Server builders need a backup module for RAID controllers. When mains power fails, the controller must copy its write cache from volatile to permanent memory, and it needs its own supply for those seconds. The module is a flat pack of supercapacitors with a short lead and plug. It lies in a plastic clip in the server's inlet air, with no fixings.

The host charges it to 12 V, and its converter runs down to 8 V. Two of the plug's eight ways are supply and three are ground. The others are 3.3 V from the host, clock and data, through which the host reads temperature and identity even when the pack is flat. A technician swaps the pack by hand, without tools. A pinched lead must not go on feeding a short circuit.

We are a connector and cable-pack shop. Our moulding tools take at most two side actions. We expect to sell 200,000 a year.

| Need | Target or limit |
|---|---|
| Backup at 12 W, from 12 V to 8 V | 20 s or more |
| Room for the pack, including where the lead leaves | 75 x 57 x 15 mm |
| Mass | 65 g at most |
| Reach from the pack's side to the plug's front | 65 mm or more |
| Mating header | type 43045: 2 x 4 pins, 0.64 mm square, 3.00 mm pitch, with a latch catch |
| Pull on the latched plug | 25 N |
| Pull on any one wire at the plug | 20 N |
| Thumb force to release | 15 N at most |
| Voltage after 48 h unplugged | below 1 V |
| Air temperature in use | 0 to 55 °C |
| Plastics near live metal | UL 94 V-0 |
| Works cost | 12 US dollars |

**Design reasoning**

**How much charge, in how many cells**

The copy takes 12 W for 20 s, which is 240 J. Between 12 V and 8 V a capacitor gives ½C(144 − 64) = 40C joules, so I need at least 6 F across the whole string. The current is highest at the end: 12 W / 8 V = 1.5 A.

Common supercapacitor cells are rated at 2.7 V. Four in series would stand at 3.0 V each on the 12 V bus, which is too much. Five stand at 2.4 V. Six cans of the 12.5 mm size, side by side, would be 77 mm wide, over the 75 mm limit. So it is five.

Five 30 F cells make exactly 6 F, and a batch 10% low would then last only 18 s. Five 40 F cells make 8 F and release 320 J, or over 26 s. They are a stock size, 12.5 x 45 mm, and the cost aim favours buying stock cans over having a flat cell made. I order them in sets matched within 5%.

**Getting flat**

The cans lie side by side at 12.8 mm pitch, which is also their largest diameter over the sleeve. Two layers would be 25 mm thick, against 15 mm allowed.

The circuit board could lie on top of the cans. With film, label and a 1.2 mm board that already makes 14.2 mm, leaving 0.8 mm for chips, solder and insulation. Instead I stand the board across the lead ends, where there is depth to spare. It is 63.2 x 12 x 1.2 mm FR4 with round ends, so it hides behind the 12.5 mm cans, and their leads go straight through it. The depth adds up to 0.2 film + 45 can + 0.5 spacer + 1.2 board + 4 foam + 0.2 film = 51.1 mm.

For the outside I compare a moulded case with shrink film. A case with 1 mm walls has about 9,500 mm² of wall, or 11 g. In place of 2 g of film it takes the pack from 58 g to 67 g, over the limit, and it needs another mould. I choose PVC shrink tube, 0.2 mm thick. It slides on along the row of cans, from the side away from the lead, and its two open ends shrink inwards over the outer cans. The right-hand opening stops on the can, 1.2 mm short of the board, so the board's right end is covered. On the left the mouth for the wires leaves the board's edge open, so copper stays 0.5 mm back from it.

Silicone beads in the four upper valleys tie the cans together. They start about 14 mm from the closed ends, because those ends are scored to vent. A polyester label, 50 x 27 mm, goes where the film lies flat.

**Keeping the cells level and the pack safe**

At 55 °C I don't want any cell to sit near its rating. On the 12 V bus a cell 5% low would reach about 2.5 V. Four small amplifiers on the board, one across each neighbouring pair, pull the shared taps back to the middle.

A 1 kilohm resistor across each cell empties an unplugged pack. The time constant is 40 F x 1,000 ohm = 40,000 s, or 11 h, so 12 V falls to 1 V in 2.5 time constants, about 28 h.

A dead short could draw over 100 A (13.5 V across about 0.1 ohm). A 3 A fuse in the plus line, twice the working current, opens it; I order one that can break 200 A. The string's end ahead of the fuse lies under flame-retardant foam. One chip, fed by the host's 3.3 V, measures temperature and holds the identity. None of these parts is in the model yet, where the board is bare; its layout must show that they fit under the foam.

All chips sit on the board's back and are reflowed before the cells arrive, since cells can't take reflow heat. Two strips of polycarbonate film, 0.5 mm thick, hold the cans off the board and leave the lead holes open.

**The lead**

Eight 22 AWG wires are soldered to surface pads at the board's left end and buried in silicone, so a tug doesn't work directly on the solder. They leave in two layers of four. The film bulges round them there, so the pack is about 64 mm wide along most of its depth but about 68 mm at that corner.

**A plug that latches in 14 mm**

The header fixes the pitch and the pins. I could buy the plug, but at eight contacts a pack we need 1.6 million contacts a year, enough to keep our own die and mould busy, and the cost aim points that way.

The housing is PA6 V-0, with eight square noses, a 12.85 x 7.3 mm body and two finger ears spanning 16 mm. One row of noses has bevelled corners as keys.

A plain sprung arm with a hook at its front would have to be lifted to let go, and a thumb can only press. So the latch is a rocker. It turns on a leaf 4.2 mm long, 6 mm wide and 0.8 tapering to 0.6 mm thick. Pressing the tail lifts the hook until the heel lands on the body at 9.4°. The hook is over 6 mm ahead of the point it turns about, so it rises about 1.0 mm, against 0.8 mm of overlap with the catch.

- Thumb force: 9.4° is 0.164 rad over 4.2 mm. At 2.75 GPa and a mean thickness of 0.7 mm that takes 18 N·mm, or about 6 N on a 3.1 mm arm.
- Strain: 0.164 / 4.2 x 0.35 = 1.4% on average. I estimate 2.0% at the worst point, still to be tested.
- Pull: the hook's load passes 0.4 mm below the leaf's middle at its thin end. At 25 N that gives 7 MPa of compression and 28 MPa of bending, 35 MPa in all. The offset also tends to lift the hook.

The latch's slots and the pockets that hold the contacts all open to the sides, so two slides form them.

The contacts are phosphor bronze, 0.2 mm thick, stamped in a progressive die and gold plated. Two beams stand 0.37 mm apart and pinch the 0.64 mm pin. A lance snaps behind a ledge in the housing; its end bears on 1.6 x 0.2 mm, so 20 N presses the nylon at 63 MPa. Two contacts share the supply current, 0.75 A each.

**Building it**

1. Reflow and test the board, then stick on the two spacers.
2. Pass the cells' leads through, solder and trim them, and run the beads.
3. Crimp the contacts and click them into the housing.
4. Solder the wires as the last joints and cover them in silicone.
5. Stick on the foam, slide on the tube and shrink it.
6. Test, discharge and label.

**Check against the brief**

- Backup: met when new. With cells 10% low and 150 milliohm in the pack I still get about 22 s. Cells that have faded by 30% would give under 18 s, a miss that stays open: I must ask the buyer whether the host can watch capacitance and call for a new pack below about 6.4 F.
- Room: met, about 68 x 51.1 x 13.0 mm with bulge and label.
- Mass: met, 58 g.
- Reach: met, about 75 mm.
- Header: pitch, outline and catch are designed to it. The keys and the order of the ways must be tried on a real host before tooling.
- Plug pull, 25 N: to be tested. The leaf stands it by calculation, at 35 MPa, but the pull tends to lift the hook, so its hold must be proved on a header.
- Wire pull, 20 N: not met by calculation. I estimate that the ledge yields at 26 N when dry, but nylon that has taken up moisture yields at about 45 MPa, which is only 14 N. The lance needs a bearing face of at least 0.45 mm² in place of 0.32 mm², and then a pull test. A glass-filled nylon would be stronger, but too stiff for the latch's leaf.
- Thumb force: met by calculation, about 6 N.
- Below 1 V in 48 h: met by calculation once the resistors are fitted, about 28 h, or 36 h with cells 30% high.
- 0 to 55 °C: to be tested, above all for cell life.
- V-0: met by grade for board, housing, spacers and foam. Film, label, silicone, wire insulation and the cells' sleeves are to be tested.
- Shorted lead: to be tested with the chosen fuse.
- Swap without tools: to be tested on a header, as the hook clears the catch by only about 0.2 mm. Press the latch, pull by the ears, lift the pack out.
- Two side actions: met.
- Cost: not costed, so 12 dollars isn't shown; parts, labour and tooling must be priced before release. Stock cells, film instead of a case, and our own contacts and housing serve it.

Three more weak spots remain. Five cells at 2.7 V make 13.5 V with no margin, so a host that charges that high pushes any weak cell over its rating for a while; it should stay at 12 V. The nose walls are only 0.4 mm thick and need a fast shot to fill. And the lance passes its ledge by only about 0.3 mm, so mould and die must both hold their tolerances for it to click.

design.py (build123d, millimetres) builds the pieces and their assembly, and ends with product, the parts list, where each made piece names the folder of its shop programs. Its other words: bodies: what moves as one, the first standing still; joins: how the copies of a body hold; flexible: thin and springy; stops: copies that meet at the end of a range; cables: drawn only; order: each copy with the way it comes from, and how far; show: about six seconds of the product at work; set: formed after fitting; in_place: wound, tied or threaded where it sits; limbs: a latch, tab or flap that bends as part of its piece; yearly: how many are made in a year; spec: the ratings, loads, sizes and flows of such a product; tools: tool points with their payload.

FILE: design.py
"""RAID cache backup module: five supercapacitors in series, 8 F, 13.5 V."""
from math import copysign, radians, sin, tan

from build123d import *


# Cells, 2.7 V 40 F; they lie along Y with their closed ends to the front
CELLS, CELL_PITCH, CELL_D, CELL_L, CELL_EDGE = 5, 12.8, 12.5, 45, 1.0
LEAD_D, LEAD_PITCH, LEAD_TIP = 0.8, 5.0, 0.8
GROOVE_AT, GROOVE_R, GROOVE_DEEP = 42, 1.0, 0.5  # holds the bung
CELL_R = CELL_D / 2
CELL_X = [(i - (CELLS - 1) / 2) * CELL_PITCH for i in range(CELLS)]
VALLEY_X = [x + CELL_PITCH / 2 for x in CELL_X[:-1]]
ROW = CELL_X[-1]

# Wrap and label
FILM, BACK_EDGE = 0.2, 0.8
DIMPLES = [(1.4, 56), (4, 40), (6.5, 20), (9, 6), (12, 0)]  # y, slope of the film between two cells
HOOD = [(41, 0, 0), (44, 6, 0.6), (47, 2, 2), (50, 0, 3.6), (53, 0, 5)]  # the same behind the label, and how far it stands out round the wires
OPENINGS, OPENING_H = [(-1, 27, 43), (1, 25.5, 38)], 10  # side, y and length of the tube's open ends; the right one stops on the can
MOUTH_Y, MOUTH_L, MOUTH_H = 45.4, 10, 6  # where the wires leave
AXIS_Z = CELL_R + FILM
LABEL_W, LABEL_H, LABEL_R, LABEL_T, LABEL_Y = 50, 27, 1.5, 0.1, 27.5

# Board, spacers, insulator and silicone
BOARD_H, BOARD_T, LEAD_HOLE = 12, 1.2, 1.0
PAD_X, PAD_Z, PAD_L, PAD_W = (-26.4, -23.3), (4.35, 2.3, -2.3, -4.35), 2.4, 1.3  # the wires' pads, by layer and tier
SPACER_L, SPACER_H, SPACER_R, SPACER_T, SPACER_Z = 56, 3.5, 1.5, 0.5, 3.5  # two strips keep the cans off the board and the leads' holes open
STRIP_X, STRIP_L, STRIP_H, STRIP_R, STRIP_T = 5, 52, 10.8, 5, 4  # foam over the joints and parts
BEAD_FROM, BEAD_L, BEAD_Z = 14, 24, 4.0
BOARD_Y = FILM + CELL_L + SPACER_T
BOARD_BACK = BOARD_Y + BOARD_T
DEPTH = BOARD_BACK + STRIP_T + FILM

# Plug, to the 3.0 mm dual-row receptacle 43025-0800; y runs back from the mating face
PITCH, COLUMNS, PLUG_W, PLUG_H, PLUG_L, DRAFT = 3.0, 4, 12.85, 7.3, 14, 0.5
SILO, SILO_L, EAR_SPAN, EAR_T, CORNER = 2.56, 7, 16, 1.4, 0.3
KEY, SILO_EDGE = 0.5, 0.2  # bevels on one row of silos let the plug in one way only
NOSE, WINDOW, FUNNEL = 0.6, 0.8, 0.35  # the front wall leads a 0.64 square pin in and hides the beams' tips
BORE, BORE_R, ENTRY, STOP_Y = 1.64, 0.1, 0.3, 3.7  # the bore tapers with its silo and leaves walls of 0.4
BORES = [(NOSE, 0.45, 0.63, BORE_R),  # y, reach to the contact's floor and to its open side, radius at the floor: round the beams
         (STOP_Y, BORE / 2, 0.63, 0.45),  # round the box, which stops at the step
         (SILO_L, BORE / 2, BORE / 2, BORE_R)]  # round the lance's head and the crimps
POCKET_X, POCKET_Y, LEDGE_Y, POCKET_Z, POCKET_H = 0.4, 7.5, 10.2, 2.5, 1.0  # the lances' pockets give the contacts end float, and are cored from the sides
LATCH_W, LATCH_T, LATCH_Z, LATCH_TIP, THUMB_Y, THUMB_H, LIFT = 6.0, 1.4, 6.1, 1.6, 12.6, 0.3, 9.4
HOOK_Y, HOOK_Z, HOOK_LAND, RAMP_H, CATCH_Z = 3.6, 4.0, 0.6, 1.0, 5.1  # for the catch of header 43045, from z = 3.4 to 4.8
PAD_TOP, POST_Y, HEEL_Y, LEAF_Z, LEAF_ROOT, LEAF_TIP, ROOT_R = 3.8, 8.2, 12.4, 4.5, 0.8, 0.6, 0.3  # the latch's tapered leaf spring
WAYS = [((c - (COLUMNS - 1) / 2) * PITCH, z) for z in (-PITCH / 2, PITCH / 2) for c in range(COLUMNS)]
SEATS = [Location((x, 0, z), (0, -copysign(90, z), 0)) for x, z in WAYS]  # each contact lies on its side, its lance outward

# Socket contact for a 0.64 square pin; y as on the plug, z up from its floor
STOCK, BEND_R, BOX_W, BOX_H, BOX_END, RIM_Z = 0.2, 0.4, 1.65, 1.45, 5.8, 0.7
BEAM, BEAM_TAPER = [0.2, (-12.5, BEND_R), 1.93, (43, BEND_R), 0.27], 0.1  # flats and (angle, inside radius), and the upper edge's slope; each beam presses the pin with 1 N
LANCE, HEAD_Y, HEAD_W, LANCE_END = [1.45, (-9.2, BEND_R), 2.6], 7.5, 1.6, 10.2  # its head bears on the pocket's ledge
WINGS = [(10.4, 1.5, [(60, BEND_R), (145, 0.1), 0.39]),  # y, length and bends from the floor: the crimp closes to 0.28 mm2 on the strands
         (12.4, 1.2, [(90, BEND_R), 0.25, (85, 0.5)])]  # the crimp on the insulation
FOOT = BEND_R + STOCK
FLOOR, PIN_Z = BOX_W / 2 - FOOT, BOX_W / 2

# Wires, 22 AWG: net, colour, layer and tier in the bundle, free bends, way of the plug
WIRE_D, LAYER_Y, TIER_Z, EXIT_X = 1.2, (47.6, 49.2), (1.95, 0.65, -0.65, -1.95), -33
WIRES = [
    ("VPACK", "#c8283c", 1, 0, [(-43.5, 49.5, 9), (-59.5, 46, 10.5), (-74, 39.5, 11), (-86.5, 34, 11.5)], 3),
    ("VPACK", "#c8283c", 0, 0, [(-42.5, 47.5, 9), (-50, 49, 7.5), (-59, 52.5, 7.5), (-72, 45, 8), (-86, 36, 9.5)], 7),
    ("SCL", "#2c4c88", 1, 1, [(-45.5, 50.5, 6), (-60, 51, 6), (-71, 41, 6), (-85.5, 33, 7.5)], 6),
    ("+3V3", "#c8a020", 0, 1, [(-44, 47.5, 7), (-60, 46, 8.5), (-72, 40, 8.5), (-82.5, 37.5, 5.5)], 5),
    ("SDA", "white", 0, 2, [(-43.5, 46.5, 6), (-62, 45, 7.2), (-71.5, 37.5, 8), (-85.5, 32.5, 9.5)], 2),
    ("GND", "black", 1, 3, [(-43.5, 46.5, 3.5), (-59, 48, 3.5), (-70.5, 39.5, 3.5), (-83.5, 31.5, 3.5)], 4),
    ("GND", "black", 0, 3, [(-44.5, 44, 5), (-59.5, 46, 4), (-70.5, 38, 5), (-84, 30, 5.5)], 0),
    ("GND", "black", 1, 2, [(-44, 47.5, 5), (-60, 46, 5.5), (-72, 37, 6.5), (-85, 31, 7.5)], 1),
]

PLUG_AT = Location((-103, 19.5, 7.1)) * Rotation(0, 0, -47) * Rotation(3, 225, 0)


def across(y):
    """The plane square to Y at y; its normal points to the front."""
    return Plane.XZ.offset(-y)


def make_cell():
    with BuildPart() as cell:
        with BuildSketch(Plane.XZ) as half:
            Rectangle(CELL_R, CELL_L, align=Align.MIN)
            fillet(half.vertices().group_by(Axis.X)[-1], CELL_EDGE)
            with Locations((CELL_R + GROOVE_R - GROOVE_DEEP, GROOVE_AT)):
                Circle(GROOVE_R, mode=Mode.SUBTRACT)
        revolve()
        with BuildSketch(Plane.XY.offset(CELL_L)):
            with GridLocations(LEAD_PITCH, 0, 2, 1):
                Circle(LEAD_D / 2)
        extrude(amount=SPACER_T + BOARD_T + LEAD_TIP)
    return cell.part


def dimpled(y, film, slope, reach=0):
    """The pack's outline at y, `film` outside the cells; it sinks between them at `slope`, and the wires push it out by `reach` on the left."""
    r = CELL_R + film
    crown = CELL_R * sin(radians(DIMPLES[0][1])) + film * sin(radians(slope))
    low = r - crown * tan(radians(slope / 2))
    points = [(-ROW, r), *[(x + dx, low) for x in CELL_X[:-1] for dx in (crown, CELL_PITCH - crown)], (ROW, r)]
    half, way = [], (1, 0)
    for a, b in zip(points, points[1:]):
        half.append(Edge.make_tangent_arc(a, way, b) if slope else Edge.make_line(a, b))
        way = half[-1] % 1
    right = Edge.make_tangent_arc((ROW, r), (1, 0), (ROW, -r))
    left = Pos(-ROW, 0) * Edge.make_ellipse(r + reach, r, start_angle=90, end_angle=270) if reach else right.rotate(Axis.Z, 180)
    return across(y) * Face(Wire([*half, right, *[edge.rotate(Axis.Z, 180) for edge in half], left]))


def pack_form(film):
    """The solid that the wrap's inside (film = 0) or outside (film = FILM) encloses."""
    with BuildPart() as form:
        extrude(dimpled(DIMPLES[0][0], film, DIMPLES[0][1]), DIMPLES[0][0] - FILM + film, dir=(0, -1, 0))
        fillet(form.faces().sort_by(Axis.Y)[0].edges(), CELL_EDGE + film)
        loft([dimpled(y, film, slope) for y, slope in DIMPLES])
        extrude(dimpled(DIMPLES[-1][0], film, 0), HOOD[0][0] - DIMPLES[-1][0], dir=(0, 1, 0))
        loft([dimpled(y, film, slope, reach) for y, slope, reach in HOOD])
        split(bisect_by=across(DEPTH - FILM + film), keep=Keep.TOP)
        fillet(form.faces().sort_by(Axis.Y)[-1].edges(), BACK_EDGE + film)
    return form.part


def make_wrap():
    with BuildPart() as wrap:
        add(pack_form(FILM))
        add(pack_form(0), mode=Mode.SUBTRACT)
        for side, y, length in OPENINGS:
            with BuildSketch(Plane.YZ.offset(side * ROW)):
                with Locations((y, 0)):
                    Ellipse(length / 2, OPENING_H / 2)
                if side < 0:
                    with Locations((MOUTH_Y, 0)):
                        RectangleRounded(MOUTH_L, MOUTH_H, MOUTH_H / 4)
            extrude(amount=side * CELL_D, mode=Mode.SUBTRACT)
    return wrap.part


def make_label():
    with BuildPart() as label:
        with BuildSketch():
            RectangleRounded(LABEL_W, LABEL_H, LABEL_R)
        extrude(amount=LABEL_T)
    return label.part


def make_board():
    with BuildPart() as board:
        with BuildSketch():
            SlotCenterToCenter(2 * ROW, BOARD_H)
            with Locations([(x, 0) for x in CELL_X]), GridLocations(LEAD_PITCH, 0, 2, 1):
                Circle(LEAD_HOLE / 2, mode=Mode.SUBTRACT)
        extrude(amount=BOARD_T)
    return board.part


def make_insulator():
    with BuildPart() as strip:
        with BuildSketch():
            RectangleRounded(STRIP_L, STRIP_H, STRIP_R)
        extrude(amount=STRIP_T)
    return strip.part


def make_spacer():
    with BuildPart() as spacer:
        with BuildSketch():
            RectangleRounded(SPACER_L, SPACER_H, SPACER_R)
        extrude(amount=SPACER_T)
    return spacer.part


def make_bead():
    with BuildPart() as bead:
        with BuildSketch(Plane.XZ):
            Polygon((0, 1), (BEAD_Z / 2, BEAD_Z), (-BEAD_Z / 2, BEAD_Z), align=None)
            with GridLocations(CELL_PITCH, 0, 2, 1):
                Circle(CELL_R, mode=Mode.SUBTRACT)
        extrude(amount=-BEAD_L)
    return bead.part


def make_anchor():
    """Silicone dispensed over the wires' pads and the first cell's leads, up to the insulator."""
    with BuildPart() as anchor:  # drawn solid where the wires lie in it
        with BuildSketch():
            Circle(STRIP_H / 2)
            Rectangle(STRIP_H / 2, STRIP_H, align=(Align.MIN, Align.CENTER))
            split(bisect_by=Plane.YZ.offset(ROW + STRIP_X - STRIP_L / 2), keep=Keep.BOTTOM)
        extrude(amount=STRIP_T)
        with BuildSketch():
            with GridLocations(LEAD_PITCH, 0, 2, 1):
                Circle(LEAD_HOLE / 2)
        extrude(amount=LEAD_TIP, mode=Mode.SUBTRACT)
    return anchor.part


def bores():
    """The contacts' rooms, drawn from the rear."""
    with BuildPart() as bore:
        for y, below, above, radius in reversed(BORES):
            with BuildSketch(across(0), mode=Mode.PRIVATE) as section:
                with Locations((0, (above - below) / 2)):
                    Rectangle(BORE, above + below)
                fillet(section.vertices().group_by(Axis.Y)[0], radius)
                fillet(section.vertices().group_by(Axis.Y)[-1], BORE_R)
            tapered = extrude(section.sketch, -PLUG_L, taper=-DRAFT, mode=Mode.PRIVATE)
            split(tapered, across(y), Keep.BOTTOM, mode=Mode.ADD)
    return [seat * bore.part for seat in SEATS]


def pockets(reach):
    """The lances' pockets on the right, out to x = reach; each passes along the outer side of a row's bores."""
    with BuildPart() as blades:
        with BuildSketch(Plane.YZ.offset(POCKET_X)):
            with Locations(((POCKET_Y + LEDGE_Y) / 2, 0)), GridLocations(0, 2 * POCKET_Z, 1, 2):
                RectangleRounded(LEDGE_Y - POCKET_Y, POCKET_H, BORE_R)
        extrude(amount=reach - POCKET_X, taper=-DRAFT)
    return blades.part


def make_housing():
    top = LATCH_Z + LATCH_T
    with BuildPart() as housing:
        with BuildSketch(across(SILO_L)):  # body and finger ears
            RectangleRounded(PLUG_W, PLUG_H, CORNER)
            RectangleRounded(EAR_SPAN, EAR_T, CORNER)
        extrude(amount=SILO_L - PLUG_L, taper=DRAFT)
        with BuildSketch(across(SILO_L)) as silos:
            with Locations(WAYS):
                Rectangle(SILO, SILO)
            chamfer(silos.vertices().group_by(Axis.Y)[0], KEY)
        extrude(amount=SILO_L, taper=DRAFT)
        chamfer(housing.edges().group_by(Axis.Y)[0], SILO_EDGE)
        add(bores(), mode=Mode.SUBTRACT)
        chamfer([edge for rim in housing.faces().sort_by(Axis.Y)[-1].inner_wires() for edge in rim.edges()], ENTRY)
        with BuildSketch(across(FUNNEL)) as windows:
            with Locations(WAYS):
                Rectangle(WINDOW, WINDOW)
        extrude(amount=FUNNEL - NOSE, mode=Mode.SUBTRACT)
        extrude(windows.sketch, FUNNEL, taper=-45, mode=Mode.SUBTRACT)
        with BuildSketch(Plane.YZ) as latch:  # it rocks on a leaf, in line with the pull on its hook, until its heel lands on the pad
            pad = [(SILO_L, PLUG_H / 2 - CORNER), (PLUG_L, PLUG_H / 2 - CORNER), (PLUG_L, PAD_TOP)]
            under = [(POST_Y, PAD_TOP), (POST_Y, LEAF_Z)]
            tail = [(PLUG_L, LEAF_Z), (PLUG_L, top + THUMB_H), (THUMB_Y + THUMB_H, top + THUMB_H), (THUMB_Y, top)]
            hook = [(SILO_L, top), (LATCH_TIP, LATCH_Z), (LATCH_TIP, HOOK_Z + RAMP_H), (HOOK_Y - HOOK_LAND, HOOK_Z), (HOOK_Y, HOOK_Z), (HOOK_Y, CATCH_Z), (SILO_L, LATCH_Z)]
            over = [(HEEL_Y, LATCH_Z), (HEEL_Y, LEAF_Z + LEAF_TIP)]
            Polygon(*pad, *under, *tail, *hook, *over, (POST_Y, LEAF_Z + LEAF_ROOT), (SILO_L, LEAF_Z + LEAF_ROOT), align=None)
            fillet([corner for corner in latch.vertices() if min((Vector(corner) - Vector(at)).length for at in under + over) < 1e-3], ROOT_R)
        extrude(amount=LATCH_W / 2, both=True)
        add([pockets(PLUG_W), mirror(pockets(PLUG_W), Plane.YZ, mode=Mode.PRIVATE)], mode=Mode.SUBTRACT)
    return housing.part


def bent(start, heading, runs):
    """The edge view of a bent strip: flats, and bends as (angle to the left, inside radius)."""
    at, way = Vector(start), Vector(heading)
    with BuildSketch() as strip:
        with BuildLine():
            for run in runs:
                edge = JernArc(at, way, run[1] + STOCK / 2, run[0]) if isinstance(run, tuple) else Line(at, at + way * run)
                at, way = edge @ 1, edge % 1
        trace(line_width=STOCK)
    return strip.sketch


def make_contact(wings=WINGS):
    """A channel with two beams that pinch the pin, a lance on one side, and two crimps, drawn closed."""
    wall_x = (BOX_W - STOCK) / 2
    walls, end = [(STOP_Y, BOX_END, [(90, BEND_R), BOX_H - FOOT])], LANCE_END
    for y, length, wing in wings:
        walls += [(end, y, [(90, BEND_R), RIM_Z - FOOT]), (y, y + length, wing)]
        end = y + length
    with BuildPart() as contact:
        extrude(Plane.XY.offset(FOOT) * bent((wall_x, STOP_Y), (0, -1), BEAM), BOX_H - FOOT, dir=(0, 0, 1))
        split(bisect_by=Plane((0, STOP_Y, BOX_H), z_dir=(0, -BEAM_TAPER, 1)), keep=Keep.BOTTOM)
        for start, end, wall in walls:
            extrude(across(start) * bent((0, STOCK / 2), (1, 0), [FLOOR, *wall]), end - start, dir=(0, 1, 0))
        mirror(about=Plane.YZ)
        spine = bent((FLOOR, STOCK / 2), (-1, 0), [2 * FLOOR, (-90, BEND_R), BOX_H - FOOT])
        extrude(across(BOX_END) * spine, LANCE_END - BOX_END, dir=(0, 1, 0))
        lance = bent((wall_x, BOX_END), (0, 1), LANCE)
        extrude(Plane.XY.offset(FOOT) * lance, BOX_H - FOOT, dir=(0, 0, 1))
        head = split(lance, across(HEAD_Y), Keep.BOTTOM, mode=Mode.PRIVATE)
        extrude(Plane.XY.offset(PIN_Z) * head, HEAD_W / 2, both=True)
    return contact.part


def wire(net, colour, layer, tier, bends, way):
    """From its pad on the board's back, through the anchor, to its contact's crimp."""
    x, y, z = PAD_X[layer], LAYER_Y[layer], AXIS_Z + PAD_Z[tier]
    inner = [((x, BOARD_BACK + WIRE_D / 2, z), (-1, layer, 0)), ((x - PAD_L, y, z), (-1, 0, 0)), ((EXIT_X, y, AXIS_Z + TIER_Z[tier]), (-1, 0, 0))]
    entry, crimp = [(PLUG_AT * SEATS[way] * Location((0, at, STOCK + WIRE_D / 2 - PIN_Z))).position for at in (PLUG_L, WINGS[0][0])]
    points = [Vector(inner[-1][0]), *map(Vector, bends), entry]
    free = [(b, c - a) for a, b, c in zip(points, points[1:], points[2:])]
    through = inner + free + [(entry, crimp - entry), (crimp, crimp - entry)]
    return {"d": WIRE_D, "finish": f"{colour} plastic", "through": [["pack", list(at), list(Vector(to).normalized())] for at, to in through]}


if __name__ == "__main__":
    cell, bead, spacer, contact = make_cell(), make_bead(), make_spacer(), make_contact()
    assembly = Compound(children=[
        Location((0, BOARD_Y, AXIS_Z), (-90, 0, 0)) * make_board(),  # Board-1
        *[Location((x, FILM, AXIS_Z), (-90, 0, 0)) * cell for x in CELL_X],  # Cell
        *[Location((x, BEAD_FROM, AXIS_Z)) * bead for x in VALLEY_X],  # Adhesive bead
        *[Location((0, FILM + CELL_L, AXIS_Z + z), (-90, 0, 0)) * spacer for z in (-SPACER_Z, SPACER_Z)],  # Spacer
        Location((-ROW, BOARD_BACK, AXIS_Z), (-90, 0, 0)) * make_anchor(),  # Lead anchor-1
        Location((STRIP_X, BOARD_BACK, AXIS_Z), (-90, 0, 0)) * make_insulator(),  # Insulator-1
        Location((0, 0, AXIS_Z)) * make_wrap(),  # Wrap-1
        Location((0, LABEL_Y, 2 * AXIS_Z)) * make_label(),  # Label-1
        PLUG_AT * make_housing(),  # Plug housing-1
        *[PLUG_AT * seat * Location((0, 0, -PIN_Z)) * contact for seat in SEATS],  # Contact
    ])

SILICONE = {"material": "silicone", "finish": "#8a7440 rubber"}  # one paste from a cartridge; its blobs are drawn cured, as regular solids
PLUG_OUT = list(Plane(PLUG_AT).y_dir)
PIVOT = (0, (SILO_L + HEEL_Y) / 2, LEAF_Z + LEAF_TIP / 2)
product = {
    "name": "RAID cache backup supercapacitor module, 8 F 13.5 V",
    "yearly": 200000,
    "pieces": {
        "Board": {"folder": "board", "material": "FR4", "finish": "green plastic"},
        "Cell": {"bought": "radial supercapacitor 40 F 2.7 V, 12.5 x 45 (12.8 at most over its sleeve), leads at 5 mm, in sets matched within 5%", "finish": "#33352f plastic", "grams": 10},
        "Adhesive bead": {"bought": "neutral-cure silicone adhesive, dispensed", **SILICONE},
        "Lead anchor": {"bought": "neutral-cure silicone adhesive, dispensed round the wires", **SILICONE},
        "Spacer": {"folder": "spacer", "material": "PC V0", "finish": "white plastic"},
        "Insulator": {"folder": "insulator", "material": "foam", "finish": "black rubber"},  # a self-adhesive V-0 grade
        "Wrap": {"folder": "wrap", "material": "PVC", "finish": "#eceeee plastic", "set": True},
        "Label": {"folder": "label", "material": "PET", "finish": "#ffffff plastic"},
        "Plug housing": {"folder": "plug_housing", "material": "PA6 V0", "finish": "black plastic"},
        "Contact": {"folder": "contact", "material": "phosphor bronze", "finish": "gold", "flexible": True},
    },
    "bodies": {"pack": []},
    "joins": [
        *[[f"Cell-{i + 1}", "Board-1", "solder"] for i in range(CELLS)],
        *[[f"Adhesive bead-{i + 1}", f"Cell-{i + n}", "glue"] for i in range(CELLS - 1) for n in (1, 2)],
        *[[copy, "Board-1", "glue"] for copy in ("Spacer-1", "Spacer-2", "Lead anchor-1", "Insulator-1")],
        ["Label-1", "Wrap-1", "glue"],
        *[[f"Contact-{i + 1}", "Plug housing-1", "snap"] for i in range(len(WAYS))],
    ],
    # The latch's leaf bends over its whole length, not at one line
    "limbs": [{"name": "latch", "of": "Plug housing-1", "box": [[-LATCH_W, 0, HOOK_Z - 0.1], [LATCH_W, PLUG_L + 1, LATCH_Z + 3]],
               "at": list((PLUG_AT * Location(PIVOT)).position), "axis": list(-Plane(PLUG_AT).x_dir), "range": [0, LIFT]}],
    "stops": [{"joint": "latch", "at": LIFT, "between": ["latch", "Plug housing-1"]}],
    "cables": [wire(*row) for row in WIRES],  # the ends are stripped, soldered on the board and crimped in the contacts
    "order": [
        {"put": ["Board-1"]},
        {"put": ["Spacer-1", "Spacer-2"], "from": [0, -1, 0], "travel": 10},
        *[{"put": [f"Cell-{i + 1}"], "from": [0, -1, 0], "travel": 50} for i in range(CELLS)],
        {"put": [f"Adhesive bead-{i + 1}" for i in range(CELLS - 1)], "in_place": "poured"},  # dispensed as a paste
        {"group": "plug", "steps": [{"put": ["Plug housing-1"]}, {"put": [f"Contact-{i + 1}" for i in range(len(WAYS))], "from": PLUG_OUT, "travel": 16}]},
        {"put": ["@plug"], "from": [0, 0, 1], "travel": 20},  # only its wires go on the board, as the last solder joints
        {"put": ["Lead anchor-1"], "in_place": "poured"},  # dispensed as a paste
        {"put": ["Insulator-1"], "from": [0, 1, 0], "travel": 10},
        {"put": ["Wrap-1"], "from": [1, 0, 0], "travel": 75},
        {"put": ["Label-1"], "from": [0, 0, 1], "travel": 10},
    ],
    "show": [{"move": {"latch": LIFT}, "seconds": 1.5}, {"move": {"latch": 0}, "seconds": 1.5}] * 2,
    "spec": {"volts": 13.5, "watts": 12, "grams": 58, "size": [None, DEPTH, None],  # the watts are its output in a backup of 26 s
             "mates": [["Plug housing-1", "3.0 mm dual-row receptacle, 8 ways, 43025-0800"]],  # to its pitch and outline and the header's catch; the keys are not proved on a mate
             "swap": {"pull": PLUG_OUT, "grip": "Plug housing-1", "release": "latch", "tools": False},  # the pack is then lifted from the server's clip
             "amps": {f"Contact-{way + 1}": 0.75 for net, *_, way in WIRES if net == "VPACK"}},
}
